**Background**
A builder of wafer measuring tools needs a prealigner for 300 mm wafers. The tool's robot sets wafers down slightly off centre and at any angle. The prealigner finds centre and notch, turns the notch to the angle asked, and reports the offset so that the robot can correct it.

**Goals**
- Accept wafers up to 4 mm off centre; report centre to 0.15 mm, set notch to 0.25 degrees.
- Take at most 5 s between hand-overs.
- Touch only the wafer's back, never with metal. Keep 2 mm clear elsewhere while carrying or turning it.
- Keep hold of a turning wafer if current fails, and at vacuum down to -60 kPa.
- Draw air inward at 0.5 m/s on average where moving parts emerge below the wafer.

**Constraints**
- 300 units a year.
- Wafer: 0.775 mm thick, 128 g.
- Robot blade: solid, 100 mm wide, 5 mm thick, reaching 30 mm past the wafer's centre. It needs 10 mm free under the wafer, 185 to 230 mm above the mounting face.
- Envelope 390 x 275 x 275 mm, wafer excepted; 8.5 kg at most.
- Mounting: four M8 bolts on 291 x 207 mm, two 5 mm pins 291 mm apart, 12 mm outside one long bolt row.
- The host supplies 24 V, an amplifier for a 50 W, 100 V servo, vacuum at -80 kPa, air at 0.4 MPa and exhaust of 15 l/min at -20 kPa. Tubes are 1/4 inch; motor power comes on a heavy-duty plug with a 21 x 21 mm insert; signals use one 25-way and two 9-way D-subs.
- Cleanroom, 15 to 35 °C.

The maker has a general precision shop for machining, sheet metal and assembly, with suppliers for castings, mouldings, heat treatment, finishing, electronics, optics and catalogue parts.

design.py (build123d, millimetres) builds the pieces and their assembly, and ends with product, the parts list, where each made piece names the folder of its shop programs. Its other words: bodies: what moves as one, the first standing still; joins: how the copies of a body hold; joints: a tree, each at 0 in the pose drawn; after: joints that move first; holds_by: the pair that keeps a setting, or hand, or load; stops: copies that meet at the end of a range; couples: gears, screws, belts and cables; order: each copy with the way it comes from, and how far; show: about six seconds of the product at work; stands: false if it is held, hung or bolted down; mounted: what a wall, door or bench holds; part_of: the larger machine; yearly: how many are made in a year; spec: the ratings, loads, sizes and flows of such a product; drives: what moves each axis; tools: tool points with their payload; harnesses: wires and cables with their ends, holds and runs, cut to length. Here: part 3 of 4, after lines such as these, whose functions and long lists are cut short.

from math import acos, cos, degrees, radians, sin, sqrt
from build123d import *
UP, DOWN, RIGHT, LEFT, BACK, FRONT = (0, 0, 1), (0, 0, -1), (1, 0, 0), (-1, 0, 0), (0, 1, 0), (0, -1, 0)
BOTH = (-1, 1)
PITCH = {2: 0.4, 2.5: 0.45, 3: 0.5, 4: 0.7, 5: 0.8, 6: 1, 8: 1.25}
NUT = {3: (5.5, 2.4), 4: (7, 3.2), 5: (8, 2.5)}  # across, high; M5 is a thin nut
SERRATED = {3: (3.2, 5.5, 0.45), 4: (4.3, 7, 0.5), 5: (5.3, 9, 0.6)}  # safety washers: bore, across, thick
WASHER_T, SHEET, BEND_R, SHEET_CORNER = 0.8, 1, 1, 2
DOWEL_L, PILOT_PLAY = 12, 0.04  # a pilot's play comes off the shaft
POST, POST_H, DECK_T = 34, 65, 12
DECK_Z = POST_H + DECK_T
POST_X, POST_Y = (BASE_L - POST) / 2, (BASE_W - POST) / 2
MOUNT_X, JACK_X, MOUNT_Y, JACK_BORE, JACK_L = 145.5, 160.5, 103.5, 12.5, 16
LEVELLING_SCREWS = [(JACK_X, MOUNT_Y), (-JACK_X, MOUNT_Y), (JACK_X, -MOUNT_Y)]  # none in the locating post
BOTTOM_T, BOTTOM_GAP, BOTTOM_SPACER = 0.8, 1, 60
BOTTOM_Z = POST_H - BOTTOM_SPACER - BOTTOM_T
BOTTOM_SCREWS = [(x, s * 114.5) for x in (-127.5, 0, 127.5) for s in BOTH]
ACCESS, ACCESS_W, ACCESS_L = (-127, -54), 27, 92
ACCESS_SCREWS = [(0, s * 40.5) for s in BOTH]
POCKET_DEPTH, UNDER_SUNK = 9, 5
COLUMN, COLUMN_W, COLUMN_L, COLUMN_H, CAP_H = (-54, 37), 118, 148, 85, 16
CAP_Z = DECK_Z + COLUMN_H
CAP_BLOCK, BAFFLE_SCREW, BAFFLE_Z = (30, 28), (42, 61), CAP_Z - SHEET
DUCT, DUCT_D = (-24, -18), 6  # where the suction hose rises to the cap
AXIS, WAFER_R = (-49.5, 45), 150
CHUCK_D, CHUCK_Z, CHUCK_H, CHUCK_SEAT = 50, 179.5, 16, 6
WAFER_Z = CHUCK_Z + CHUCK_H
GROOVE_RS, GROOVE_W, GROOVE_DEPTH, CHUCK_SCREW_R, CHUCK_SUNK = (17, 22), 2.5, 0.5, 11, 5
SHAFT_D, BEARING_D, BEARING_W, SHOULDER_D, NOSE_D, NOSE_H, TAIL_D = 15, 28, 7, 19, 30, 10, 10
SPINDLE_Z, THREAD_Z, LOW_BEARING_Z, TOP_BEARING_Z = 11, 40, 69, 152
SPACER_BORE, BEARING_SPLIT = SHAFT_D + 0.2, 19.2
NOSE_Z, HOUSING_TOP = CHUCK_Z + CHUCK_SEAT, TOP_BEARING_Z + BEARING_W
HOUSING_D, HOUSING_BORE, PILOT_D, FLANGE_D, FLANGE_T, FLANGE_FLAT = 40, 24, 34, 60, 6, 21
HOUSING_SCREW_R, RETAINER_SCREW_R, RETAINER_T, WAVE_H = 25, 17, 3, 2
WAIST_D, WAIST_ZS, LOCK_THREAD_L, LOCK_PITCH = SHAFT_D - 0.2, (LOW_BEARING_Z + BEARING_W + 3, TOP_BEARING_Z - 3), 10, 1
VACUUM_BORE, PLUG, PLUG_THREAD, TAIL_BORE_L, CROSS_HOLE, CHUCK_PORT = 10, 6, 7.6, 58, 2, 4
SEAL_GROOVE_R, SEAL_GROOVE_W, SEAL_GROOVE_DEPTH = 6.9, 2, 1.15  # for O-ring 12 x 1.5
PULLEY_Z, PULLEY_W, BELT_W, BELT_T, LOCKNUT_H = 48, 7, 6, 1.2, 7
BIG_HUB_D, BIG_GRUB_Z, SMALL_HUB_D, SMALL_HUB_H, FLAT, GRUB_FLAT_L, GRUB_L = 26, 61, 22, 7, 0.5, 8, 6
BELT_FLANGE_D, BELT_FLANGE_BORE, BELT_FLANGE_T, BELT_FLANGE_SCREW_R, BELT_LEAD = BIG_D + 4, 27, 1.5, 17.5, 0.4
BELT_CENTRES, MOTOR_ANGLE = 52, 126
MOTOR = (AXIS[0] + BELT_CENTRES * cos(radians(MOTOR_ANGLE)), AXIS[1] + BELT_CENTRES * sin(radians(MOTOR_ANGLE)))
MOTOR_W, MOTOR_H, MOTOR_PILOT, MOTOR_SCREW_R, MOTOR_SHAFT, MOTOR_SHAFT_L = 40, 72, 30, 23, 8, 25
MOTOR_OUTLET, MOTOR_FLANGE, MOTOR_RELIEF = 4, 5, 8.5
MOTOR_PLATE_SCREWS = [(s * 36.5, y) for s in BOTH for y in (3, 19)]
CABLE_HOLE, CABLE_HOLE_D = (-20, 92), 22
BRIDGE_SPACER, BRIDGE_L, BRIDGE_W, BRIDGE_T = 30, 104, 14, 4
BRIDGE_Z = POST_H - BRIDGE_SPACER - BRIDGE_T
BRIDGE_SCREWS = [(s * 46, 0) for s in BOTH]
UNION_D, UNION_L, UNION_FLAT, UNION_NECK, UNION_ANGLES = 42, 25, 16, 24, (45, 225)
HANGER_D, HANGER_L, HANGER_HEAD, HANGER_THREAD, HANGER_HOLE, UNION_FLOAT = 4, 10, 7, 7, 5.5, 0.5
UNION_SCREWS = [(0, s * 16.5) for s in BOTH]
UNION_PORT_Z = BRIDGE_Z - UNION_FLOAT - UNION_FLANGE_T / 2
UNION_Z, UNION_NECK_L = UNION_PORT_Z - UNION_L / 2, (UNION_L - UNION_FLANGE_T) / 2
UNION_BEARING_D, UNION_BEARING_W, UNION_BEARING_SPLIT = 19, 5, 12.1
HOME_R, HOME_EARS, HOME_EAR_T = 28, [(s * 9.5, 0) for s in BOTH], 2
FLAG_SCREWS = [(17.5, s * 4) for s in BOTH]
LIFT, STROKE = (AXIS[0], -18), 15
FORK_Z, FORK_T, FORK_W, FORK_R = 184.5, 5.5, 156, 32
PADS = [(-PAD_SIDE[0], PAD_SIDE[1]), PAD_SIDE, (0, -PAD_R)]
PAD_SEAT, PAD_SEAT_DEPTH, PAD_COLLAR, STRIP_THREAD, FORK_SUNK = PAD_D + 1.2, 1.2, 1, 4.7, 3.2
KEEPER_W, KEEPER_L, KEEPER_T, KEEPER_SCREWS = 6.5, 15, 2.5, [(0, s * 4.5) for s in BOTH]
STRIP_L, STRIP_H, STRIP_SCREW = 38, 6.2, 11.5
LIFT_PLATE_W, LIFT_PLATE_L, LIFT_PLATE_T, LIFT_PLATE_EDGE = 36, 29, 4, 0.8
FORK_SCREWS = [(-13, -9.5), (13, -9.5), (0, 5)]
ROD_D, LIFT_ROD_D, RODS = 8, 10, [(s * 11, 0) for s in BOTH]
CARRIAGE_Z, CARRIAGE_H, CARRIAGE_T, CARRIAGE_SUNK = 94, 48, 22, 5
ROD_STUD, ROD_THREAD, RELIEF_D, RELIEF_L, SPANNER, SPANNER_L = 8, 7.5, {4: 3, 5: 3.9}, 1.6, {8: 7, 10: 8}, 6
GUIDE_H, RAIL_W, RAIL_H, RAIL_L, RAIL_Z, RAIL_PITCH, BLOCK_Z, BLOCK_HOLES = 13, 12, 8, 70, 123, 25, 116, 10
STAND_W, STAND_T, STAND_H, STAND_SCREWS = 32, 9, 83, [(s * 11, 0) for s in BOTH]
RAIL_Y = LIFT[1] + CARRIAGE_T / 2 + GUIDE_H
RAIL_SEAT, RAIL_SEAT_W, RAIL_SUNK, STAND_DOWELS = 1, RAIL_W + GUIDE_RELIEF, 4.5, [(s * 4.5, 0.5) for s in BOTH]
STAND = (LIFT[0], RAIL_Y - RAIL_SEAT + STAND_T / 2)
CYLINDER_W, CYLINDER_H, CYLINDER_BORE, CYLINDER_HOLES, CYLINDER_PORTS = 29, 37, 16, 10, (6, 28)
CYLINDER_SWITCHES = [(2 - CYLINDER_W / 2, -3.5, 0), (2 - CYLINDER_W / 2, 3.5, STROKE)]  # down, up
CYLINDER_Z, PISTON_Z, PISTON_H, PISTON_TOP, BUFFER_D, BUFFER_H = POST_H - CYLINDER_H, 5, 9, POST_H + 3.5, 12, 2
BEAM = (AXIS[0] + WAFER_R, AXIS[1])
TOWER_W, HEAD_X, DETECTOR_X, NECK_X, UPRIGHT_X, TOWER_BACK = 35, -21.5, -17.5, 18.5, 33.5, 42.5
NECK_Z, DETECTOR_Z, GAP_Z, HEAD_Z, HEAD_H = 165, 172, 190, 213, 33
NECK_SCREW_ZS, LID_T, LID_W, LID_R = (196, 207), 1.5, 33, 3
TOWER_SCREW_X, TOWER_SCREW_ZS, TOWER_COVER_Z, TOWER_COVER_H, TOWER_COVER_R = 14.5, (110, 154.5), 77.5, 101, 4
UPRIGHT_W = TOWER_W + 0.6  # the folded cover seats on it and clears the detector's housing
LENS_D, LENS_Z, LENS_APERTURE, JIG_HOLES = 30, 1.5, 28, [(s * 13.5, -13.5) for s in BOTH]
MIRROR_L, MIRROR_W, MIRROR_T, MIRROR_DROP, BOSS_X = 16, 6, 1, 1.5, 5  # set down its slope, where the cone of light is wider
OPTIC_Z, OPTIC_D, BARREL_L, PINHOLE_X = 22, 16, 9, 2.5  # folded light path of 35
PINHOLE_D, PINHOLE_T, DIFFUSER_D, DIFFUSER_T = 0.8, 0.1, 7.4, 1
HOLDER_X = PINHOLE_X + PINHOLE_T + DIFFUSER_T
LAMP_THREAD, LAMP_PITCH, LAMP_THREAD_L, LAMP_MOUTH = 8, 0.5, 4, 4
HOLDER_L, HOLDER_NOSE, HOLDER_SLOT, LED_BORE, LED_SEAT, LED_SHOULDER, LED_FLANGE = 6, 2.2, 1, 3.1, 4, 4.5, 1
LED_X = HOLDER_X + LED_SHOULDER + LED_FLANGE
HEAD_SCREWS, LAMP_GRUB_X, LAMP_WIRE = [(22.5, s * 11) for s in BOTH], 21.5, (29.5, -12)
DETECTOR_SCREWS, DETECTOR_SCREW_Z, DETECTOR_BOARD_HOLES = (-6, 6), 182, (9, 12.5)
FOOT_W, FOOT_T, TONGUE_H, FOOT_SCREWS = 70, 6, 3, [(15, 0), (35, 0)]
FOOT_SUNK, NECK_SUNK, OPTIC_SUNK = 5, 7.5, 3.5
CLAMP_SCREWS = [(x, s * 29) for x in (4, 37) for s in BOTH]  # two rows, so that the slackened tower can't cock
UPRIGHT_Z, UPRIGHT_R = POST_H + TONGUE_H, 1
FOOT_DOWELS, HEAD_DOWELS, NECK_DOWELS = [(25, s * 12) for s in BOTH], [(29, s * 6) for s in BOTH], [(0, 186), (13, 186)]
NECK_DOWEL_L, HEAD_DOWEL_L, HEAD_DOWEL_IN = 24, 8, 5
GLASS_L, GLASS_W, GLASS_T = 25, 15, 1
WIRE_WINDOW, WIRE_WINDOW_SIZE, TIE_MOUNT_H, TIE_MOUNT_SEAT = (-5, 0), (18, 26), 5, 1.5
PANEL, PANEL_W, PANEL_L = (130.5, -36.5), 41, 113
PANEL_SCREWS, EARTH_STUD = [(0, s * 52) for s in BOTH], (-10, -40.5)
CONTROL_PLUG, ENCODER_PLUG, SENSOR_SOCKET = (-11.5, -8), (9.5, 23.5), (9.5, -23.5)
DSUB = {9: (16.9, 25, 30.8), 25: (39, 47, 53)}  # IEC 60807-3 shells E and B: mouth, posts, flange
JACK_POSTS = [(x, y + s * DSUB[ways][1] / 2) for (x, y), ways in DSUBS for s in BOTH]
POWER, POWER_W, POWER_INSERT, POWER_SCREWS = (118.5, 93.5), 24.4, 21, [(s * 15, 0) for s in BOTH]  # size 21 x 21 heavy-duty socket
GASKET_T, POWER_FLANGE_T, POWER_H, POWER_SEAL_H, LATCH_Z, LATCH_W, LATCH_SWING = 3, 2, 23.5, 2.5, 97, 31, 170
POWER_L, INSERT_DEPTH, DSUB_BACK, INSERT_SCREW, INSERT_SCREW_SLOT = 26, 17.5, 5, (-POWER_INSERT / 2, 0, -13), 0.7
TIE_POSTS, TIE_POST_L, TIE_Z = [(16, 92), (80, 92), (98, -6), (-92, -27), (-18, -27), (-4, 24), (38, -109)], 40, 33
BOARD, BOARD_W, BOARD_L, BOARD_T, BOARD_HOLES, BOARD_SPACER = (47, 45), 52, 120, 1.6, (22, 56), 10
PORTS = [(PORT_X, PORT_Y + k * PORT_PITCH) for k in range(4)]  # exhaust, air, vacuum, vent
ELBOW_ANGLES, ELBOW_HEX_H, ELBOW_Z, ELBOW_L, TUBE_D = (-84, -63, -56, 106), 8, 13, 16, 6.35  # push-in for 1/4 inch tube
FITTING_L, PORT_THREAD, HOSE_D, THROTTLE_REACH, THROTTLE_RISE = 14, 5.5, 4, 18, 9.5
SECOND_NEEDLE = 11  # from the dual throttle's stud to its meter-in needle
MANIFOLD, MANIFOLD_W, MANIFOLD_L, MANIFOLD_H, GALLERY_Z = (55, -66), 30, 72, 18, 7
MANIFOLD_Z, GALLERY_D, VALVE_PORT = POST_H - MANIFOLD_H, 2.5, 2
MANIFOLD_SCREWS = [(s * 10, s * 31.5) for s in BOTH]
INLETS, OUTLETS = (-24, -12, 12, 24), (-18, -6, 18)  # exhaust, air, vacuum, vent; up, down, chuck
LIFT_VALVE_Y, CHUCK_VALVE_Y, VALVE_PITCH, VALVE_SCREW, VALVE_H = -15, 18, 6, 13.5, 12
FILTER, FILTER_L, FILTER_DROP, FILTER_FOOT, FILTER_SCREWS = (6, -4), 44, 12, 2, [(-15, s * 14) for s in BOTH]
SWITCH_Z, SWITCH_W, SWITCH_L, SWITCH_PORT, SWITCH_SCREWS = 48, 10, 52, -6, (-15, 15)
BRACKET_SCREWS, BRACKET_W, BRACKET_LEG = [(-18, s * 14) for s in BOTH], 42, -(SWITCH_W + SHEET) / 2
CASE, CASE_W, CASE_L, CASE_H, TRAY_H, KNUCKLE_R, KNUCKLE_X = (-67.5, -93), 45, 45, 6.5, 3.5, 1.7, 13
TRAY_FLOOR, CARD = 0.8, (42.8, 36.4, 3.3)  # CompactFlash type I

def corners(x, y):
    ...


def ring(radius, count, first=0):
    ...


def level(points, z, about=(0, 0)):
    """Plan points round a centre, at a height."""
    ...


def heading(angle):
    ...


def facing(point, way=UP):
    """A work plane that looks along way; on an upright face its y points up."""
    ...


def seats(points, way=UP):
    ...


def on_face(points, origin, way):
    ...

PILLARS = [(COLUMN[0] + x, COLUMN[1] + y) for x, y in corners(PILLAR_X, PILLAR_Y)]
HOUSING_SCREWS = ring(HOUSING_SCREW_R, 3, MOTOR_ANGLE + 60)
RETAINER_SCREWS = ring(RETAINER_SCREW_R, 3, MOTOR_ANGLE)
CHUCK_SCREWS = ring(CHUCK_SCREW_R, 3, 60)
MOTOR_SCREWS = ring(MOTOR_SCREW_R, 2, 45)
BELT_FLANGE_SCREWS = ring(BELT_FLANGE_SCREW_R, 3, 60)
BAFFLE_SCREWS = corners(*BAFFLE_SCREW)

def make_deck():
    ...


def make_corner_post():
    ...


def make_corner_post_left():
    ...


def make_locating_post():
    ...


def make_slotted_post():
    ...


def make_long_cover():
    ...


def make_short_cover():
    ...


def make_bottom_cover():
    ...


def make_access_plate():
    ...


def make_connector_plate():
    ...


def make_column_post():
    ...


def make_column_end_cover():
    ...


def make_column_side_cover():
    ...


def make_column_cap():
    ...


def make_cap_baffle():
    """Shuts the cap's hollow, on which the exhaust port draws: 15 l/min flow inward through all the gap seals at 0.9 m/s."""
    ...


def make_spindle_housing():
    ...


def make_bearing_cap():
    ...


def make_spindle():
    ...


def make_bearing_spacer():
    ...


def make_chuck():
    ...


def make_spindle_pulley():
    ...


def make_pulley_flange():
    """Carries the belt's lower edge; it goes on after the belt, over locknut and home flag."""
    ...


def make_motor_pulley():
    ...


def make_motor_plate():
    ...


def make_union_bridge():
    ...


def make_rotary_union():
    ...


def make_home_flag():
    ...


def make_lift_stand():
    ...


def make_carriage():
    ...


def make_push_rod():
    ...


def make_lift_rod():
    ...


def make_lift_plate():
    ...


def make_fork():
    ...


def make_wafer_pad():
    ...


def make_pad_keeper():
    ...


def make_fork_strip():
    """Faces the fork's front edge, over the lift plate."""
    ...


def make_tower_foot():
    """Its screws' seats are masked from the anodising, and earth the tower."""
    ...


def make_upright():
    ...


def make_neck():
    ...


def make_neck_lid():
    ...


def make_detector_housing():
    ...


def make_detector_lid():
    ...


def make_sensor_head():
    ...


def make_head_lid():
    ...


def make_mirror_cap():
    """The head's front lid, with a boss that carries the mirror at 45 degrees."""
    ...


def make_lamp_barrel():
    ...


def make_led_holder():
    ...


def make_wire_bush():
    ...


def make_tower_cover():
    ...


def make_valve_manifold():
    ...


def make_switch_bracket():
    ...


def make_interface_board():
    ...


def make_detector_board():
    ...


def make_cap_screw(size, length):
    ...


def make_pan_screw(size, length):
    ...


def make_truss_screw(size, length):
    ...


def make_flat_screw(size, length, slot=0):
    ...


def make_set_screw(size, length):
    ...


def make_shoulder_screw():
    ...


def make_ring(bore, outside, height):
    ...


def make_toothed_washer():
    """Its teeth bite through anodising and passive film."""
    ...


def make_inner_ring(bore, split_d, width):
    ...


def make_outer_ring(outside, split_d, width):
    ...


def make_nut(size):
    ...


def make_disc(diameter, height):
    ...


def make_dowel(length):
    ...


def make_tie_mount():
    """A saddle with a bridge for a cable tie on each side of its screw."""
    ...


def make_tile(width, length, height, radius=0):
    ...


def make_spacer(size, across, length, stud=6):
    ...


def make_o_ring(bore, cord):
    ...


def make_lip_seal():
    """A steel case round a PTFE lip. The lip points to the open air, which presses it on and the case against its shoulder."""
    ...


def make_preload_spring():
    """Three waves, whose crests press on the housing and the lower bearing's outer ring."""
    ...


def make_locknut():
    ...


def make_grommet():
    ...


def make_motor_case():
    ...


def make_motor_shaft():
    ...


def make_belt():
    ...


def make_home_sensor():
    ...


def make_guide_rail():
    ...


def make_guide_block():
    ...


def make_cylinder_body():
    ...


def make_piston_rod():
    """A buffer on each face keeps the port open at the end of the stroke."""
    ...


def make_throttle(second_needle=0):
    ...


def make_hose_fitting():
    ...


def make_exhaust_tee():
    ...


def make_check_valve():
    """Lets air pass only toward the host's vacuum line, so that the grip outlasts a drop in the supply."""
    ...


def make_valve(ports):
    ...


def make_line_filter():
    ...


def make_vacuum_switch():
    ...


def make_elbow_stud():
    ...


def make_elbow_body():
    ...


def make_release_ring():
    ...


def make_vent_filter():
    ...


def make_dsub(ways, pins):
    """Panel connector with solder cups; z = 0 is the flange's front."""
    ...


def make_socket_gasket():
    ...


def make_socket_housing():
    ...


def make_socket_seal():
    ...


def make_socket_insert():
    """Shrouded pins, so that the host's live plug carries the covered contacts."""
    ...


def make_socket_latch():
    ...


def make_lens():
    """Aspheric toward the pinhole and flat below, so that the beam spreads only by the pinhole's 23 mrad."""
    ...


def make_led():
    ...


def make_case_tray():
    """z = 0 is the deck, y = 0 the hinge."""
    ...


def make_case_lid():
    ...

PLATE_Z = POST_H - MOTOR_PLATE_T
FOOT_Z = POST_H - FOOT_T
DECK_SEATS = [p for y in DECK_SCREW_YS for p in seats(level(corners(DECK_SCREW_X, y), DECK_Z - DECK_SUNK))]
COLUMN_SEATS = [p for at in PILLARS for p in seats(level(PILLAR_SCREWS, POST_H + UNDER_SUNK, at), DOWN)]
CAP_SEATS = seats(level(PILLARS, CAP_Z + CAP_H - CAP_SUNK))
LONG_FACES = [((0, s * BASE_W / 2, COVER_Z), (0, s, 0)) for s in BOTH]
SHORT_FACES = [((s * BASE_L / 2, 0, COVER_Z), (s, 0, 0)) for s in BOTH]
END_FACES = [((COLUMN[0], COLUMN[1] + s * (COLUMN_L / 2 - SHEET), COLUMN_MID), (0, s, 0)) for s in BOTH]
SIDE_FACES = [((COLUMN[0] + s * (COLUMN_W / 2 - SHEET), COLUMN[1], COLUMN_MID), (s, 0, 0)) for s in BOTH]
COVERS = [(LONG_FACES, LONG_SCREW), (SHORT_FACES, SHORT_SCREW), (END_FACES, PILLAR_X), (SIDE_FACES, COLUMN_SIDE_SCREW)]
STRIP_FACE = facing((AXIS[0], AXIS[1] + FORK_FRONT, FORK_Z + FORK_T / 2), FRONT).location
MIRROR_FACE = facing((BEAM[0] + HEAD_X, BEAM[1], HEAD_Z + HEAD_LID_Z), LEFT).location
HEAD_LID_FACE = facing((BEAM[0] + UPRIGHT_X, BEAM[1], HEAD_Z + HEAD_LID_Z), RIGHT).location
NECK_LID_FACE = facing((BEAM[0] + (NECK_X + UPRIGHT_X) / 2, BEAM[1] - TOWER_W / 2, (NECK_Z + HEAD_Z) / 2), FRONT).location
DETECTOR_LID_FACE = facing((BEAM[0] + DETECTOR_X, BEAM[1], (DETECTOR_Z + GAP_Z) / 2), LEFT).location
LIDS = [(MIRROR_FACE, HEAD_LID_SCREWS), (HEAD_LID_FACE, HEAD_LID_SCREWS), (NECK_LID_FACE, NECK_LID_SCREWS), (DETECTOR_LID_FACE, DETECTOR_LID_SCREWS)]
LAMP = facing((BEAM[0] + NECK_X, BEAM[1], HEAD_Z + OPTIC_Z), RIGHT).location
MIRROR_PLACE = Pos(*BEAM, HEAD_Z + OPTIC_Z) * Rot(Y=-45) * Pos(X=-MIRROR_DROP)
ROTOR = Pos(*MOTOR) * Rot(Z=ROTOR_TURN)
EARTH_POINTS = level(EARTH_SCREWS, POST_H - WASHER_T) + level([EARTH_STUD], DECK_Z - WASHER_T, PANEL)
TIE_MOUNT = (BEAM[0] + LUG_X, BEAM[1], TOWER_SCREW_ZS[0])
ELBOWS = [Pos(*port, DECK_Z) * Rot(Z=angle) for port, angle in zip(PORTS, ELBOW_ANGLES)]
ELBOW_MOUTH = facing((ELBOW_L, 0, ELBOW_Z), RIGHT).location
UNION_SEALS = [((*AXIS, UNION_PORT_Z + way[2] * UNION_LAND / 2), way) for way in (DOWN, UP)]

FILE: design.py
UNION_BEARINGS = [Pos(*AXIS, z) for z in (UNION_Z, UNION_Z + UNION_L - UNION_BEARING_W)]
RAISE_PORT, LOWER_PORT = seats([(LIFT[0], LIFT[1] - CYLINDER_W / 2, CYLINDER_Z + z) for z in CYLINDER_PORTS], FRONT)
EXHAUST_INLET, AIR_INLET, VACUUM_INLET, VENT_INLET, *MANIFOLD_OUTLETS = [
    ((MANIFOLD[0] + way[0] * MANIFOLD_W / 2, MANIFOLD[1] + y, MANIFOLD_Z + GALLERY_Z), way) for ys, way in ((INLETS, RIGHT), (OUTLETS, LEFT)) for y in ys]

# Hose fittings: 1 to 4 under the deck, 5 and 6 into the manifold, 7 to 9 out of it, 10 and 11 on the union, 12 on the switch, 13 under the cap
FITTINGS = ([((*port, POST_H), DOWN) for port in PORTS] + [AIR_INLET, VENT_INLET] + MANIFOLD_OUTLETS
            + [(level(ring(UNION_FLAT, 1, angle), UNION_PORT_Z, AXIS)[0], heading(angle)) for angle in UNION_ANGLES]
            + [((ACCESS[0], ACCESS[1] + SWITCH_L / 2, SWITCH_Z + SWITCH_PORT), BACK), ((*DUCT, BAFFLE_Z), DOWN)])

if __name__ == "__main__":
    m2x16, m25x5, m3x6, m3x8, m3x10, m3x12, m3x16, m3x20, m3x35, m3x45, m4x10, m4x12, m4x16, m4x25, m5x12, m5x16 = (
        make_cap_screw(*size) for size in ((2, 16), (2.5, 5), (3, 6), (3, 8), (3, 10), (3, 12), (3, 16), (3, 20), (3, 35), (3, 45),
                                           (4, 10), (4, 12), (4, 16), (4, 25), (5, 12), (5, 16)))
    pan25x5, pan25x6, pan3x6 = make_pan_screw(2.5, 5), make_pan_screw(2.5, 6), make_pan_screw(3, 6)
    truss4, truss5 = make_truss_screw(4, 6), make_truss_screw(5, 8)
    flat2x4, flat2x5, flat4x10 = make_flat_screw(2, 4), make_flat_screw(2, 5), make_flat_screw(4, 10)
    washer, nut3, nut4, fitting = make_ring(4.3, 9, WASHER_T), make_nut(3), make_nut(4), make_hose_fitting()
    pillar, dowel = make_column_post(), make_dowel(DOWEL_L)
    inner_ring, outer_ring = make_inner_ring(SHAFT_D, BEARING_SPLIT, BEARING_W), make_outer_ring(BEARING_D, BEARING_SPLIT, BEARING_W)
    bottom_spacer, bridge_spacer = make_spacer(3, 5.5, BOTTOM_SPACER), make_spacer(4, 7, BRIDGE_SPACER)
    board_spacer, jack_post = make_spacer(3, 5.5, BOARD_SPACER), make_spacer(3, 4.8, 5)
    elbow_stud, elbow_body, release_ring = make_elbow_stud(), make_elbow_body(), make_release_ring()
    lift_rod, pad, keeper = make_lift_rod(), make_wafer_pad(), make_pad_keeper()

    assembly = Compound(children=[
        Pos(0, 0, POST_H) * make_deck(),  # Deck-1
        Pos(POST_X, POST_Y) * make_corner_post(),  # Corner post-1
        Pos(-POST_X, POST_Y) * make_corner_post_left(),  # Corner post left-1
        Pos(-POST_X, -POST_Y) * Rot(Z=180) * make_locating_post(),  # Locating post-1
        Pos(POST_X, -POST_Y) * Rot(Z=180) * make_slotted_post(),  # Slotted post-1
        *[p * make_ring(*SERRATED[5]) for p in DECK_SEATS],  # Deck washer
        *[p * Pos(Z=SERRATED[5][2]) * m5x16 for p in DECK_SEATS],  # Deck screw
        *[p * make_set_screw(8, JACK_L) for p in seats(level(LEVELLING_SCREWS, JACK_L))],  # Levelling screw
        *[facing(*face).location * make_long_cover() for face in LONG_FACES],  # Long cover
        *[facing(*face).location * make_short_cover() for face in SHORT_FACES],  # Short cover
        *[facing(*face).location * Pos(s * screw, 0, SHEET) * truss4 for faces, screw in COVERS for face in faces for s in BOTH],  # Cover screw
        *[p * bottom_spacer for p in seats(level(BOTTOM_SCREWS, POST_H), DOWN)],  # Bottom spacer
        Pos(0, 0, BOTTOM_Z) * make_bottom_cover(),  # Bottom cover-1
        *[p * pan3x6 for p in seats(level(BOTTOM_SCREWS, BOTTOM_Z), DOWN)],  # Bottom screw
        Pos(*ACCESS, DECK_Z) * make_access_plate(),  # Access plate-1
        *[p * truss4 for p in seats(level(ACCESS_SCREWS, DECK_Z + SHEET, ACCESS))],  # Access screw

        *[Pos(x, y, DECK_Z) * Rot(Z=0 if y > COLUMN[1] else 180) * pillar for x, y in PILLARS],  # Column post
        *[p * make_ring(*SERRATED[4]) for p in COLUMN_SEATS],  # Column washer
        *[p * Pos(Z=SERRATED[4][2]) * m4x16 for p in COLUMN_SEATS],  # Column screw
        *[facing(*face).location * make_column_end_cover() for face in END_FACES],  # Column end cover
        *[facing(*face).location * make_column_side_cover() for face in SIDE_FACES],  # Column side cover
        Pos(*COLUMN, CAP_Z) * make_column_cap(),  # Column cap-1
        Pos(*COLUMN, BAFFLE_Z) * make_cap_baffle(),  # Cap baffle-1
        *[p * pan3x6 for p in seats(level(BAFFLE_SCREWS, BAFFLE_Z, COLUMN), DOWN)],  # Baffle screw
        Pos(*DUCT, CAP_Z) * make_nut(5),  # Baffle nut-1
        *[p * make_ring(*SERRATED[3]) for p in CAP_SEATS],  # Column cap washer
        *[p * Pos(Z=SERRATED[3][2]) * m3x20 for p in CAP_SEATS],  # Column cap screw

        Pos(*AXIS, LOW_BEARING_Z) * Rot(Z=MOTOR_ANGLE) * make_spindle_housing(),  # Spindle housing-1
        *[p * m4x16 for p in seats(level(HOUSING_SCREWS, DECK_Z + FLANGE_T, AXIS))],  # Housing screw
        *[Pos(*AXIS, z) * outer_ring for z in (TOP_BEARING_Z, LOW_BEARING_Z)],  # Bearing outer ring
        *[Pos(*AXIS, z) * inner_ring for z in (TOP_BEARING_Z, LOW_BEARING_Z)],  # Bearing inner ring
        Pos(*AXIS, LOW_BEARING_Z + BEARING_W) * make_preload_spring(),  # Preload spring-1
        Pos(*AXIS, HOUSING_TOP) * Rot(Z=MOTOR_ANGLE) * make_bearing_cap(),  # Bearing cap-1
        *[p * m3x8 for p in seats(level(RETAINER_SCREWS, HOUSING_TOP + RETAINER_T, AXIS))],  # Bearing cap screw
        Pos(*AXIS, SPINDLE_Z) * make_spindle(),  # Spindle-1
        facing((*AXIS, SPINDLE_Z), DOWN).location * make_set_screw(PLUG, PLUG),  # Spindle plug-1
        Pos(*AXIS, LOW_BEARING_Z + BEARING_W) * make_bearing_spacer(),  # Bearing spacer-1
        Pos(*AXIS, NOSE_Z - SEAL_GROOVE_DEPTH / 2) * make_o_ring(12, 1.5),  # Chuck O-ring-1
        Pos(*AXIS, CHUCK_Z) * make_chuck(),  # Chuck-1
        *[p * m3x10 for p in seats(level(CHUCK_SCREWS, WAFER_Z - CHUCK_SUNK, AXIS))],  # Chuck screw
        Pos(*AXIS, PULLEY_Z) * make_spindle_pulley(),  # Spindle pulley-1
        Pos(*AXIS, PULLEY_Z - BELT_FLANGE_T) * make_pulley_flange(),  # Pulley flange-1
        *[p * pan25x6 for p in seats(level(BELT_FLANGE_SCREWS, PULLEY_Z - BELT_FLANGE_T, AXIS), DOWN)],  # Flange screw
        facing((AXIS[0] + SHAFT_D / 2 - FLAT + GRUB_L, AXIS[1], BIG_GRUB_Z), RIGHT).location * make_set_screw(4, GRUB_L),  # Spindle set screw-1
        Pos(*AXIS, PULLEY_Z - LOCKNUT_H) * make_locknut(),  # Locknut-1
        Pos(*AXIS, PULLEY_Z) * make_home_flag(),  # Home flag-1
        *[p * pan25x5 for p in seats(level(FLAG_SCREWS, PULLEY_Z - SHEET, AXIS), DOWN)],  # Flag screw
        Pos(*MOTOR, PLATE_Z) * make_motor_plate(),  # Motor plate-1
        *[p * washer for p in seats(level(MOTOR_PLATE_SCREWS, PLATE_Z, MOTOR), DOWN)],  # Motor plate washer
        *[p * m4x12 for p in seats(level(MOTOR_PLATE_SCREWS, PLATE_Z - WASHER_T, MOTOR), DOWN)],  # Motor plate screw
        Pos(*MOTOR, POST_H) * make_motor_case(),  # Motor case-1
        ROTOR * Pos(Z=POST_H) * make_motor_shaft(),  # Motor shaft-1
        *[p * m4x10 for p in seats(level(MOTOR_SCREWS, POST_H + MOTOR_FLANGE, MOTOR))],  # Motor screw
        ROTOR * Pos(Z=PULLEY_Z - SMALL_HUB_H) * make_motor_pulley(),  # Motor pulley-1
        ROTOR * facing((FLAT - MOTOR_SHAFT / 2 - GRUB_L, 0, PULLEY_Z - SMALL_HUB_H / 2), LEFT).location * make_set_screw(3, GRUB_L),  # Motor set screw-1
        Pos(*AXIS, PULLEY_Z + (PULLEY_W - BELT_W) / 2) * Rot(Z=MOTOR_ANGLE) * make_belt(),  # Belt-1
        *[p * bridge_spacer for p in seats(level(BRIDGE_SCREWS, POST_H, AXIS), DOWN)],  # Bridge spacer
        Pos(*AXIS, BRIDGE_Z) * make_union_bridge(),  # Union bridge-1
        *[p * m4x10 for p in seats(level(BRIDGE_SCREWS, BRIDGE_Z, AXIS), DOWN)],  # Bridge screw
        Pos(AXIS[0] + HOME_R, AXIS[1], BRIDGE_Z + BRIDGE_T) * make_home_sensor(),  # Home sensor-1
        *[p * m25x5 for p in seats(level(HOME_EARS, BRIDGE_Z + BRIDGE_T + HOME_EAR_T, (AXIS[0] + HOME_R, AXIS[1])))],  # Home sensor screw
        Pos(*AXIS, UNION_Z) * make_rotary_union(),  # Rotary union-1
        *[facing(*seat).location * make_lip_seal() for seat in UNION_SEALS],  # Union lip seal
        *[p * make_outer_ring(UNION_BEARING_D, UNION_BEARING_SPLIT, UNION_BEARING_W) for p in UNION_BEARINGS],  # Union bearing outer ring
        *[p * make_inner_ring(TAIL_D, UNION_BEARING_SPLIT, UNION_BEARING_W) for p in UNION_BEARINGS],  # Union bearing inner ring
        *[p * make_shoulder_screw() for p in seats(level(UNION_SCREWS, BRIDGE_Z - HANGER_L, AXIS), DOWN)],  # Union screw

        Pos(*STAND, DECK_Z) * make_lift_stand(),  # Lift stand-1
        *[p * m4x16 for p in seats(level(STAND_SCREWS, POST_H + UNDER_SUNK, STAND), DOWN)],  # Stand screw
        *[p * dowel for p in seats(level(STAND_DOWELS, DECK_Z - DOWEL_L / 2, STAND))],  # Stand dowel
        facing((LIFT[0], RAIL_Y, RAIL_Z), FRONT).location * make_guide_rail(),  # Guide rail-1
        facing((LIFT[0], RAIL_Y, BLOCK_Z), FRONT).location * make_guide_block(),  # Guide block-1
        *[p * m3x10 for p in seats([(LIFT[0], RAIL_Y - RAIL_H + RAIL_SUNK, RAIL_Z + k * RAIL_PITCH) for k in (-1, 0, 1)], FRONT)],  # Rail screw
        Pos(*LIFT, CYLINDER_Z) * make_cylinder_body(),  # Cylinder body-1
        Pos(*LIFT, CYLINDER_Z) * make_piston_rod(),  # Piston rod-1
        *[p * m3x45 for p in seats(level(corners(CYLINDER_HOLES, CYLINDER_HOLES), CYLINDER_Z, LIFT), DOWN)],  # Cylinder screw
        *[Pos(*LIFT, CYLINDER_Z) * Pos(at) * make_tile(4, 4, 19) for at in CYLINDER_SWITCHES],  # Cylinder switch
        RAISE_PORT * make_throttle(SECOND_NEEDLE),  # Dual throttle-1
        LOWER_PORT * make_throttle(),  # Throttle-1
        Pos(*LIFT, PISTON_TOP) * make_push_rod(),  # Push rod-1
        Pos(*LIFT, CARRIAGE_Z) * make_carriage(),  # Carriage-1
        *[p * m3x20 for p in seats(on_face(corners(BLOCK_HOLES, BLOCK_HOLES), (LIFT[0], LIFT[1] - CARRIAGE_T / 2 + CARRIAGE_SUNK, BLOCK_Z), FRONT), FRONT)],  # Carriage screw
        *[p * lift_rod for p in seats(level(RODS, CARRIAGE_Z + CARRIAGE_H, LIFT))],  # Lift rod
        Pos(*LIFT, FORK_Z - LIFT_PLATE_T) * make_lift_plate(),  # Lift plate-1
        *[p * flat4x10 for p in seats(level(RODS, FORK_Z, LIFT))],  # Lift plate screw
        Pos(*AXIS, FORK_Z) * make_fork(),  # Fork-1
        *[p * m3x6 for p in seats(level(FORK_SCREWS, FORK_Z + FORK_T - FORK_SUNK, LIFT))],  # Fork screw
        *[p * pad for p in seats(level(PADS, FORK_Z, AXIS))],  # Wafer pad
        *[p * keeper for p in seats(level(PADS[:2], FORK_Z - KEEPER_T, AXIS))],  # Pad keeper
        *[p * flat2x5 for at in level(PADS[:2], 0, AXIS) for p in seats(level(KEEPER_SCREWS, FORK_Z - KEEPER_T, at), DOWN)],  # Keeper screw
        STRIP_FACE * make_fork_strip(),  # Fork strip-1
        *[STRIP_FACE * Pos(s * STRIP_SCREW, 0, SHEET) * pan25x5 for s in BOTH],  # Strip screw

        Pos(*BEAM, FOOT_Z) * make_tower_foot(),  # Tower foot-1
        *[p * washer for p in seats(level(CLAMP_SCREWS, FOOT_Z, BEAM), DOWN)],  # Clamp washer
        *[p * m4x12 for p in seats(level(CLAMP_SCREWS, FOOT_Z - WASHER_T, BEAM), DOWN)],  # Clamp screw
        Pos(*BEAM, UPRIGHT_Z) * make_upright(),  # Upright-1
        *[p * m5x12 for p in seats(level(FOOT_SCREWS, FOOT_Z + FOOT_SUNK, BEAM), DOWN)],  # Foot screw
        *[p * dowel for p in seats(level(FOOT_DOWELS, UPRIGHT_Z - DOWEL_L / 2, BEAM))],  # Foot dowel
        facing(TIE_MOUNT, LEFT).location * make_tie_mount(),  # Tie mount-1
        facing(TIE_MOUNT, LEFT).location * Pos(Z=TIE_MOUNT_SEAT) * pan3x6,  # Tie mount screw-1
        Pos(*BEAM, NECK_Z) * make_neck(),  # Neck-1
        *[p * m4x16 for p in seats([(BEAM[0] + NECK_X + NECK_SUNK, BEAM[1], z) for z in NECK_SCREW_ZS], LEFT)],  # Neck screw
        *[p * make_dowel(NECK_DOWEL_L) for p in seats([(BEAM[0] + (NECK_X + UPRIGHT_X - NECK_DOWEL_L) / 2, BEAM[1] + y, z) for y, z in NECK_DOWELS], RIGHT)],  # Neck dowel
        *[p * make_dowel(HEAD_DOWEL_L) for p in seats(level(HEAD_DOWELS, HEAD_Z - HEAD_DOWEL_IN, BEAM))],  # Head dowel
        Pos(*BEAM, NECK_Z) * Pos(*LAMP_WIRE) * make_wire_bush(),  # Wire bush-1
        Pos(*BEAM, DETECTOR_Z) * make_detector_housing(),  # Detector housing-1
        *[p * m3x16 for p in seats([(BEAM[0] + UPRIGHT_X - OPTIC_SUNK, BEAM[1] + y, DETECTOR_SCREW_Z) for y in DETECTOR_SCREWS], RIGHT)],  # Detector screw
        Pos(*BEAM, GAP_Z - GLASS_T) * make_tile(GLASS_L, GLASS_W, GLASS_T, 2),  # Optical filter-1
        Pos(*BEAM, DETECTOR_Z - BOARD_T) * make_detector_board(),  # Detector board-1
        *[p * pan25x6 for p in seats(level(corners(*DETECTOR_BOARD_HOLES), DETECTOR_Z - BOARD_T, BEAM), DOWN)],  # Detector board screw
        Pos(*BEAM, HEAD_Z) * make_sensor_head(),  # Sensor head-1
        *[p * m3x35 for p in seats(level(HEAD_SCREWS, HEAD_Z + HEAD_H - OPTIC_SUNK, BEAM))],  # Head screw
        Pos(*BEAM, HEAD_Z + LENS_Z) * make_lens(),  # Lens-1
        MIRROR_FACE * make_mirror_cap(),  # Mirror cap-1
        MIRROR_PLACE * make_tile(MIRROR_L, MIRROR_W, MIRROR_T),  # Mirror-1
        LAMP * make_lamp_barrel(),  # Lamp barrel-1
        LAMP * Pos(Z=PINHOLE_X) * make_ring(PINHOLE_D, DIFFUSER_D, PINHOLE_T),  # Pinhole-1
        LAMP * Pos(Z=PINHOLE_X + PINHOLE_T) * make_disc(DIFFUSER_D, DIFFUSER_T),  # Diffuser-1
        LAMP * Pos(Z=HOLDER_X) * make_led_holder(),  # LED holder-1
        LAMP * Pos(Z=LED_X) * Rot(X=180) * make_led(),  # LED-1
        Pos(BEAM[0] + LAMP_GRUB_X, BEAM[1], HEAD_Z + HEAD_H - 0.025) * make_set_screw(3, 3),  # Lamp set screw-1
        HEAD_LID_FACE * make_head_lid(),  # Head lid-1
        NECK_LID_FACE * make_neck_lid(),  # Neck lid-1
        DETECTOR_LID_FACE * make_detector_lid(),  # Detector lid-1
        *[face * Pos(*at) * flat2x4 for face, screws in LIDS for at in screws],  # Lid screw
        Pos(*BEAM, TOWER_COVER_Z) * make_tower_cover(),  # Tower cover-1
        *[facing((BEAM[0] + TOWER_SCREW_X, BEAM[1] + s * (UPRIGHT_W / 2 + SHEET), z), (0, s, 0)).location * truss5 for s in BOTH for z in TOWER_SCREW_ZS],  # Tower screw

        *[Pos(*port, DECK_Z) * Rot(Z=30) * elbow_stud for port in PORTS],  # Elbow stud
        *[p * elbow_body for p in ELBOWS],  # Elbow body
        *[p * ELBOW_MOUTH * release_ring for p in ELBOWS],  # Release ring
        ELBOWS[3] * ELBOW_MOUTH * make_vent_filter(),  # Vent filter-1
        *[facing(*port).location * fitting for port in FITTINGS],  # Hose fitting
        facing(*EXHAUST_INLET).location * make_exhaust_tee(),  # Exhaust tee-1
        facing(*VACUUM_INLET).location * make_check_valve(),  # Check valve-1
        Pos(*MANIFOLD, MANIFOLD_Z) * make_valve_manifold(),  # Valve manifold-1
        *[p * m4x25 for p in seats(level(MANIFOLD_SCREWS, MANIFOLD_Z, MANIFOLD), DOWN)],  # Manifold screw
        facing((MANIFOLD[0], MANIFOLD[1] + LIFT_VALVE_Y, MANIFOLD_Z), DOWN).location * make_valve(4),  # Lift valve-1
        facing((MANIFOLD[0], MANIFOLD[1] + CHUCK_VALVE_Y, MANIFOLD_Z), DOWN).location * make_valve(3),  # Chuck valve-1
        *[p * m2x16 for p in seats(level([(0, y + s * VALVE_SCREW) for y in (LIFT_VALVE_Y, CHUCK_VALVE_Y) for s in BOTH], MANIFOLD_Z - VALVE_H, MANIFOLD), DOWN)],  # Valve screw
        Pos(*FILTER, POST_H) * make_line_filter(),  # Line filter-1
        *[p * m3x8 for p in seats(level(FILTER_SCREWS, POST_H - FILTER_FOOT, FILTER), DOWN)],  # Filter screw
        Pos(*ACCESS, POST_H) * make_switch_bracket(),  # Switch bracket-1
        *[p * m3x6 for p in seats(level(BRACKET_SCREWS, POST_H - SHEET, ACCESS), DOWN)],  # Bracket screw
        Pos(*ACCESS, SWITCH_Z) * make_vacuum_switch(),  # Vacuum switch-1
        *[p * m3x16 for p in seats(level([(SWITCH_W / 2, y) for y in SWITCH_SCREWS], SWITCH_Z, ACCESS), RIGHT)],  # Switch screw
        *[p * nut3 for p in seats(level([(-SWITCH_W / 2 - SHEET, y) for y in SWITCH_SCREWS], SWITCH_Z, ACCESS), LEFT)],  # Switch nut

        Pos(*PANEL, DECK_Z) * make_connector_plate(),  # Connector plate-1
        *[p * m3x6 for p in seats(level(PANEL_SCREWS, DECK_Z + SHEET, PANEL))],  # Connector plate screw
        Pos(*PANEL, DECK_Z) * Pos(*CONTROL_PLUG) * make_dsub(25, True),  # Control plug-1
        Pos(*PANEL, DECK_Z) * Pos(*ENCODER_PLUG) * make_dsub(9, True),  # Encoder plug-1
        Pos(*PANEL, DECK_Z) * Pos(*SENSOR_SOCKET) * make_dsub(9, False),  # Sensor socket-1
        *[p * jack_post for p in seats(level(JACK_POSTS, DECK_Z + SHEET, PANEL))],  # Jack post
        facing(EARTH_POINTS[-1], DOWN).location * make_pan_screw(4, 16),  # Earth stud-1
        *[Pos(*PANEL, DECK_Z + SHEET) * Pos(*EARTH_STUD, z) * nut4 for z in (0, NUT[4][1])],  # Earth nut
        Pos(*POWER, DECK_Z) * make_socket_gasket(),  # Socket gasket-1
        Pos(*POWER, DECK_Z + GASKET_T) * make_socket_housing(),  # Socket housing-1

        Pos(*POWER, DECK_Z + GASKET_T + POWER_H) * make_socket_seal(),  # Socket seal-1
        Pos(*POWER, DECK_Z + GASKET_T + POWER_H) * make_socket_insert(),  # Socket insert-1
        facing((POWER[0] - POWER_W / 2, POWER[1], DECK_Z + GASKET_T + POWER_H + INSERT_SCREW[2]), LEFT).location * make_flat_screw(2.5, 6, INSERT_SCREW_SLOT),  # Insert screw-1
        Pos(*POWER, LATCH_Z) * make_socket_latch(),  # Socket latch-1
        *[p * m3x12 for p in seats(level(POWER_SCREWS, DECK_Z + GASKET_T + POWER_FLANGE_T, POWER))],  # Socket screw
        *[p * make_toothed_washer() for p in seats(EARTH_POINTS)],  # Earth washer
        *[p * make_pan_screw(4, 8) for p in seats(EARTH_POINTS[:-1], DOWN)],  # Earth screw
        *[p * board_spacer for p in seats(level(corners(*BOARD_HOLES), POST_H, BOARD), DOWN)],  # Board spacer
        facing((*BOARD, POST_H - BOARD_SPACER), DOWN).location * make_interface_board(),  # Interface board-1
        *[p * pan3x6 for p in seats(level(corners(*BOARD_HOLES), POST_H - BOARD_SPACER - BOARD_T, BOARD), DOWN)],  # Board screw
        *[p * make_spacer(3, 5.5, TIE_POST_L) for p in seats(level(TIE_POSTS, POST_H), DOWN)],  # Tie post
        Pos(*CABLE_HOLE, POST_H) * make_grommet(),  # Grommet-1

        Pos(*CASE, DECK_Z) * make_case_tray(),  # Case tray-1
        Pos(*CASE, DECK_Z) * make_case_lid(),  # Case lid-1
        Pos(CASE[0], CASE[1] + CASE_L / 2, DECK_Z + TRAY_FLOOR) * make_tile(*CARD, 0.5),  # Calibration card-1
    ])


# ---- The product

ALUMINIUM, STAINLESS, TURNED_STAINLESS = "aluminium 6061-T6", "stainless steel 304", "stainless steel 303"
BLACK, BRUSHED = "black anodised", "brushed stainless steel"
MADE = {
    (ALUMINIUM, BLACK): ["Deck", "Corner post", "Corner post left", "Locating post", "Slotted post", "Column post", "Column cap", "Spindle housing",
                         "Bearing cap", "Motor plate", "Union bridge", "Lift stand", "Carriage", "Fork", "Pad keeper", "Tower foot", "Upright", "Neck",
                         "Neck lid", "Detector housing", "Detector lid", "Sensor head", "Head lid", "Mirror cap", "Lamp barrel", "LED holder"],
    (ALUMINIUM, "aluminium"): ["Spindle pulley", "Pulley flange", "Motor pulley", "Rotary union", "Valve manifold", "Cap baffle"],
    (STAINLESS, BRUSHED): ["Long cover", "Short cover", "Bottom cover", "Access plate", "Column end cover", "Column side cover",
                           "Tower cover", "Fork strip", "Lift plate", "Home flag", "Switch bracket"],
    ("stainless spring steel 301", BRUSHED): ["Connector plate"],  # hard-rolled: soft sheet would bend when the 25-pin plug is pulled
    (TURNED_STAINLESS, "stainless steel"): ["Bearing spacer", "Push rod", "Lift rod"],
    ("stainless steel 420", "stainless steel"): ["Spindle"],  # its seal track is hardened
    ("PEEK ESD", "#3a3c44 plastic"): ["Chuck", "Wafer pad"],
    ("PTFE", "white plastic"): ["Wire bush"],
    ("FR4", "green plastic"): ["Interface board", "Detector board"],
}
STANDARD = {
    "ISO4762 M2x16": ["Valve screw"], "ISO4762 M2.5x5": ["Home sensor screw"], "ISO4762 M3x6": ["Fork screw", "Connector plate screw", "Bracket screw"],
    "ISO4762 M3x8": ["Bearing cap screw", "Filter screw"], "ISO4762 M3x10": ["Chuck screw", "Rail screw"],
    "ISO4762 M3x12": ["Socket screw"], "ISO4032 M3": ["Switch nut"], "ISO4762 M3x16": ["Switch screw", "Detector screw"],
    "ISO4762 M3x20": ["Column cap screw", "Carriage screw"], "ISO4762 M3x35": ["Head screw"], "ISO4762 M3x45": ["Cylinder screw"],
    "ISO4762 M4x10": ["Bridge screw", "Motor screw"], "ISO4762 M4x12": ["Motor plate screw", "Clamp screw"],
    "ISO4762 M4x16": ["Column screw", "Housing screw", "Stand screw", "Neck screw"], "ISO4762 M4x25": ["Manifold screw"],
    "ISO4762 M5x12": ["Foot screw"], "ISO4762 M5x16": ["Deck screw"],
    "ISO7045 M2.5x5": ["Flag screw", "Strip screw"], "ISO7045 M2.5x6": ["Detector board screw", "Flange screw"],
    "ISO7045 M3x6": ["Bottom screw", "Board screw", "Tie mount screw", "Baffle screw"], "ISO4035 M5": ["Baffle nut"],
    "ISO2338 3x8": ["Head dowel"], "ISO2338 3x12": ["Foot dowel", "Stand dowel"], "ISO2338 3x24": ["Neck dowel"],
    "ISO7045 M4x8": ["Earth screw"], "ISO10642 M4x10": ["Lift plate screw"],
    "ISO4026 M3x3": ["Lamp set screw"], "ISO4026 M3x6": ["Motor set screw"], "ISO4026 M4x6": ["Spindle set screw"],
    "ISO4026 M6x6": ["Spindle plug"], "ISO4032 M4": ["Earth nut"], "ISO7045 M4x16": ["Earth stud"],
    "ISO7089 M4": ["Motor plate washer", "Clamp washer"], "BEARING 6902": ["Bearing outer ring", "Bearing inner ring"],
    "BEARING 6800": ["Union bearing outer ring", "Union bearing inner ring"],
}
SERVO = "AC servo motor 50 W 100 V, 0.16 N m, 40 mm flange, with 17-bit encoder"
GUIDE = "miniature linear ball guide, size 12, long block, rail 70"
AIR_CYLINDER = "compact low-speed air cylinder, bore 16, stroke 15, double acting, with magnet"
ELBOW = "swivel push-in elbow, M5 to 1/4 inch tube"
SOCKET = "heavy-duty panel socket 21 x 21, pin insert of 3 poles and earth, 10 A 250 V, with locking lever"
CARD_CASE = "clear hinged card case 45 x 45 x 6.5"


def thread(male, size, start, end, pitch=None):
    return {"male": male, "d": size, "pitch": pitch or PITCH[size], "from": start, "to": end}


def stud(size, length):
    return thread(True, size, (0, 0, 0), (0, 0, -length))


def tapped(size, points, way, depth):
    return [thread(False, size, p, tuple(Vector(p) - Vector(way) * depth)) for p in points]


def unit(name, material, finish, grams, threads=()):
    return {"bought": name, "material": material, "finish": finish, "grams": grams, **({"threads": list(threads)} if threads else {})}


def spacer_unit(size, length, grams, name="hexagon spacer"):
    return unit(f"{name} M{size} x {length}, male and female", "brass", "nickel", grams, [stud(size, 6), *tapped(size, [(0, 0, length)], UP, min(8, length - 1))])


def dsub_unit(ways, kind, grams):
    return unit(f"D-sub {ways} panel {kind}, solder cups, 3 A", "steel", "nickel", grams, tapped(3, [(0, s * DSUB[ways][1] / 2, 0) for s in BOTH], UP, 5))


pieces = {name: {"folder": name.lower().replace(" ", "_"), "material": material, "finish": finish} for (material, finish), names in MADE.items() for name in names}
pieces |= {name: {"bought": size, "finish": "stainless steel"} for size, names in STANDARD.items() for name in names}
pieces |= {
    "Lid screw": {"bought": "ISO10642 M2x4", "finish": "blackened steel"},
    "Keeper screw": {"bought": "ISO10642 M2x5", "finish": "blackened steel"},
    "Levelling screw": {"bought": "ISO4026 M8x16", "finish": "blackened steel"},
    "Chuck O-ring": {"bought": "ORING 12x1.5", "material": "rubber FKM"},
    "Union lip seal": unit("rotary shaft seal 10 x 16 x 4, dry-running PTFE lip in a stainless case", "PTFE", "dark grey plastic", 1.3),
    "Union screw": unit("socket head shoulder screw 4 x 10, thread M3, A2", STAINLESS, "stainless steel", 2.2,
                        [thread(True, 3, (0, 0, -HANGER_L), (0, 0, -HANGER_L - HANGER_THREAD))]),
    "LED": unit("high-output 3 mm LED, AlInGaP 660 nm, 40 degree beam, 15 mW of light at 20 mA, 50 mA at most", "epoxy", "clear", 0.15),  # run at 16 mA
    "Cover screw": unit("truss head screw M4x6, cross recess, A2", STAINLESS, "chrome", 1, [stud(4, 6)]),
    "Access screw": unit("truss head screw M4x6, cross recess, A2", STAINLESS, "chrome", 1, [stud(4, 6)]),
    "Tower screw": unit("truss head screw M5x8, cross recess, A2", STAINLESS, "chrome", 2, [stud(5, 8)]),
    "Insert screw": unit("slotted countersunk screw M2.5x6 for the socket's insert, A2", STAINLESS, "stainless steel", 0.3, [stud(2.5, 6)]),
    "Earth washer": unit("toothed lock washer DIN 6797 A 4.3, A2", STAINLESS, "stainless steel", 0.15),
    # These bite through the anodising, and so earth posts, covers and cap; their serrations are left off
    "Deck washer": unit("serrated safety washer S5, A2", STAINLESS, "stainless steel", 0.2),
    "Column washer": unit("serrated safety washer S4, A2", STAINLESS, "stainless steel", 0.1),
    "Column cap washer": unit("serrated safety washer S3, A2", STAINLESS, "stainless steel", 0.06),
    "Bottom spacer": spacer_unit(3, BOTTOM_SPACER, 13),
    "Bridge spacer": spacer_unit(4, BRIDGE_SPACER, 10),
    "Board spacer": spacer_unit(3, BOARD_SPACER, 2),
    "Tie post": spacer_unit(3, TIE_POST_L, 9),
    "Tie mount": unit("screw-on cable tie mount 15 x 9.5, for M3", "PA6", "white plastic", 0.4),
    "Jack post": spacer_unit(3, 5, 1, "D-sub jack post"),
    "Locknut": unit("bearing locknut M15x1, self-locking", "steel", "steel", 15, [thread(False, SHAFT_D, (0, 0, 0), (0, 0, LOCKNUT_H), LOCK_PITCH)]),
    "Preload spring": unit("bearing preload wave washer for a 28 bore, 2.8 free, 58 N at 2", "stainless spring steel 301", "steel", 0.6) | {"flexible": True},
    "Grommet": unit("rubber grommet for a 22 hole in 12 plate", "rubber EPDM", "black rubber", 2),
    "Motor case": unit(SERVO, "aluminium", "black paint", 370),
    "Motor shaft": unit(SERVO, "steel", "steel", 17),
    "Belt": unit("toothed belt 252-3M-6, corded polyurethane", "rubber PU", "black rubber", 4),
    "Home sensor": unit("slot photo sensor, 5 mm slot, 24 V 15 mA, with lead", "PBT", "black plastic", 3),
    "Guide rail": unit(GUIDE, "stainless steel 440C", "steel", 45),
    "Guide block": unit(GUIDE, "stainless steel 440C", "steel", 54, tapped(3, level(corners(BLOCK_HOLES, BLOCK_HOLES), GUIDE_H), UP, 4)),
    "Cylinder body": unit(AIR_CYLINDER, "aluminium", "aluminium", 62, tapped(5, [(0, -CYLINDER_W / 2, z) for z in CYLINDER_PORTS], FRONT, 5.3)),
    "Piston rod": unit(AIR_CYLINDER, STAINLESS, "stainless steel", 16, tapped(4, [(0, 0, PISTON_TOP - CYLINDER_Z)], UP, 8)),
    "Cylinder switch": unit("magnetic cylinder switch, two-wire, 24 V, with clamp screw and lead", "PBT", "black plastic", 3),
    "Throttle": unit("meter-out speed controller, elbow, M5 to 4 mm hose", "brass", "nickel", 7, [stud(5, 4)]),
    "Dual throttle": unit("dual speed controller for low speeds, meter-in and meter-out, elbow, M5 to 4 mm hose", "brass", "nickel", 13, [stud(5, 4)]),
    "Hose fitting": unit("straight push-in fitting, M5 to 4 mm hose, with gasket", "brass", "nickel", 3, [stud(5, 4)]),
    "Exhaust tee": unit("swivel push-in run tee, M5 to two 4 mm hoses, with gasket", "PBT", "light grey plastic", 5, [stud(5, 4)]),
    "Check valve": unit("push-in check valve for vacuum, M5 to 4 mm hose, opens at 5 kPa, with gasket", "PBT", "light grey plastic", 5, [stud(5, 4)]),
    "Lift valve": unit("4/2 solenoid valve, 10 mm, base mounted with gasket, 24 V 0.5 W, with leads", "PBT", "light grey plastic", 25),
    "Chuck valve": unit("3/2 vacuum solenoid valve, normally open, 10 mm, base mounted with gasket, 24 V 1 W, with leads", "PBT", "light grey plastic", 20),
    "Line filter": unit("in-line vacuum filter, 2 um, for 4 mm hose, with holder", "PC", "white plastic", 9),
    "Vacuum switch": unit("vacuum switch 0 to -100 kPa, two outputs, 24 V 20 mA, M5 port, with trimmers and lead", "PBT", "dark grey plastic", 25, tapped(5, [(0, SWITCH_L / 2, SWITCH_PORT)], BACK, PORT_THREAD)),
    "Elbow stud": unit(ELBOW, "brass", "brass", 3, [stud(5, 4)]),
    "Elbow body": unit(ELBOW, "PBT", "#cfd0d2 plastic", 2),
    "Release ring": unit(ELBOW, "acetal (POM)", "#ee6a1e plastic", 0.4),
    "Vent filter": unit("plug-in porous breather filter, 1/4 inch stem", "HDPE", "#efeee6 plastic", 2),
    "Control plug": dsub_unit(25, "plug", 11),
    "Encoder plug": dsub_unit(9, "plug", 6),
    "Sensor socket": dsub_unit(9, "socket", 6),
    "Socket housing": unit(SOCKET, "zinc", "#b4b6bc paint", 30),
    "Socket gasket": unit(SOCKET, "rubber NBR", "black rubber", 2),
    "Socket seal": unit(SOCKET, "rubber NBR", "black rubber", 0.5),
    "Socket insert": unit(SOCKET, "PC", "#cfcdb6 plastic", 14, tapped(2.5, [INSERT_SCREW], LEFT, 5)),
    "Socket latch": unit(SOCKET, STAINLESS, "stainless steel", 11),
    "Lens": unit("aspheric collimating lens 30 x f 35, moulded crown glass, coated", "glass", "#c4d2f4 glass", 7),
    "Mirror": unit("front-surface mirror 16 x 6 x 1", "glass", "chrome", 0.25),
    "Optical filter": unit("narrow-band filter 660 nm, 25 x 15 x 1", "glass", "#5a1418 glass", 0.9),
    "Pinhole": unit("etched pinhole 0.8 in a disc of 7.4", STAINLESS, "blackened steel", 0.03),
    "Diffuser": unit("ground glass diffuser 7.4 x 1", "glass", "white glass", 0.1),
    "Case tray": unit(CARD_CASE, "PS", "clear", 2),
    "Case lid": unit(CARD_CASE, "PS", "clear", 2.5),
    "Calibration card": unit("memory card 42.8 x 36.4 x 3.3", "ABS", "black plastic", 10),
}
pieces["Spindle"]["threads"] = [thread(True, SHAFT_D, (0, 0, THREAD_Z - SPINDLE_Z), (0, 0, THREAD_Z + LOCK_THREAD_L - SPINDLE_Z), LOCK_PITCH)]
pieces["Lift rod"]["threads"] = [thread(True, 5, (0, 0, -RELIEF_L), (0, 0, -ROD_STUD))]
pieces["Carriage"]["threads"] = tapped(5, level(RODS, CARRIAGE_H), UP, 9.5)
pieces["Lamp barrel"]["threads"] = [thread(False, LAMP_THREAD, (0, 0, BARREL_L), (0, 0, BARREL_L - LAMP_THREAD_L), LAMP_PITCH)]
pieces["LED holder"]["threads"] = [thread(True, LAMP_THREAD, (0, 0, HOLDER_NOSE), (0, 0, HOLDER_L), LAMP_PITCH)]


def copies(name, count=1, first=1):
    return [f"{name}-{k}" for k in range(first, first + count)]


def one_each(*names):
    return [f"{name}-1" for name in names]


def put(what, way=None, travel=30, count=1, first=1):
    names = what if isinstance(what, list) else [what] if what.startswith("@") else copies(what, count, first)
    return {"put": names, **({"from": way, "travel": travel} if way else {})}


def group(name, *steps):
    return {"group": name, "steps": list(steps)}


def covered(name, ways, first_screw):
    return [step for k, way in enumerate(ways) for step in (put(name, way, 20, 1, k + 1), put("Cover screw", way, 10, 2, first_screw + 2 * k))]


def elbow(k):
    return [f"{name}-{k}" for name in ("Elbow stud", "Elbow body", "Release ring")]


def swivel(k, port, start, end):
    """An elbow turns all round by itself, and here until it meets a neighbour."""
    return {"name": f"{port} swivel", "type": "hinge", "on": "frame", "moves": f"{port} elbow", "at": (*PORTS[k - 1], DECK_Z + ELBOW_HEX_H), "axis": UP,
            "range": [start, end], "holds_by": elbow(k)[:2]}  # by the friction of the seal between the two, which isn't drawn


order = [
    put("Deck"), put(one_each("Corner post", "Corner post left", "Locating post", "Slotted post"), DOWN),
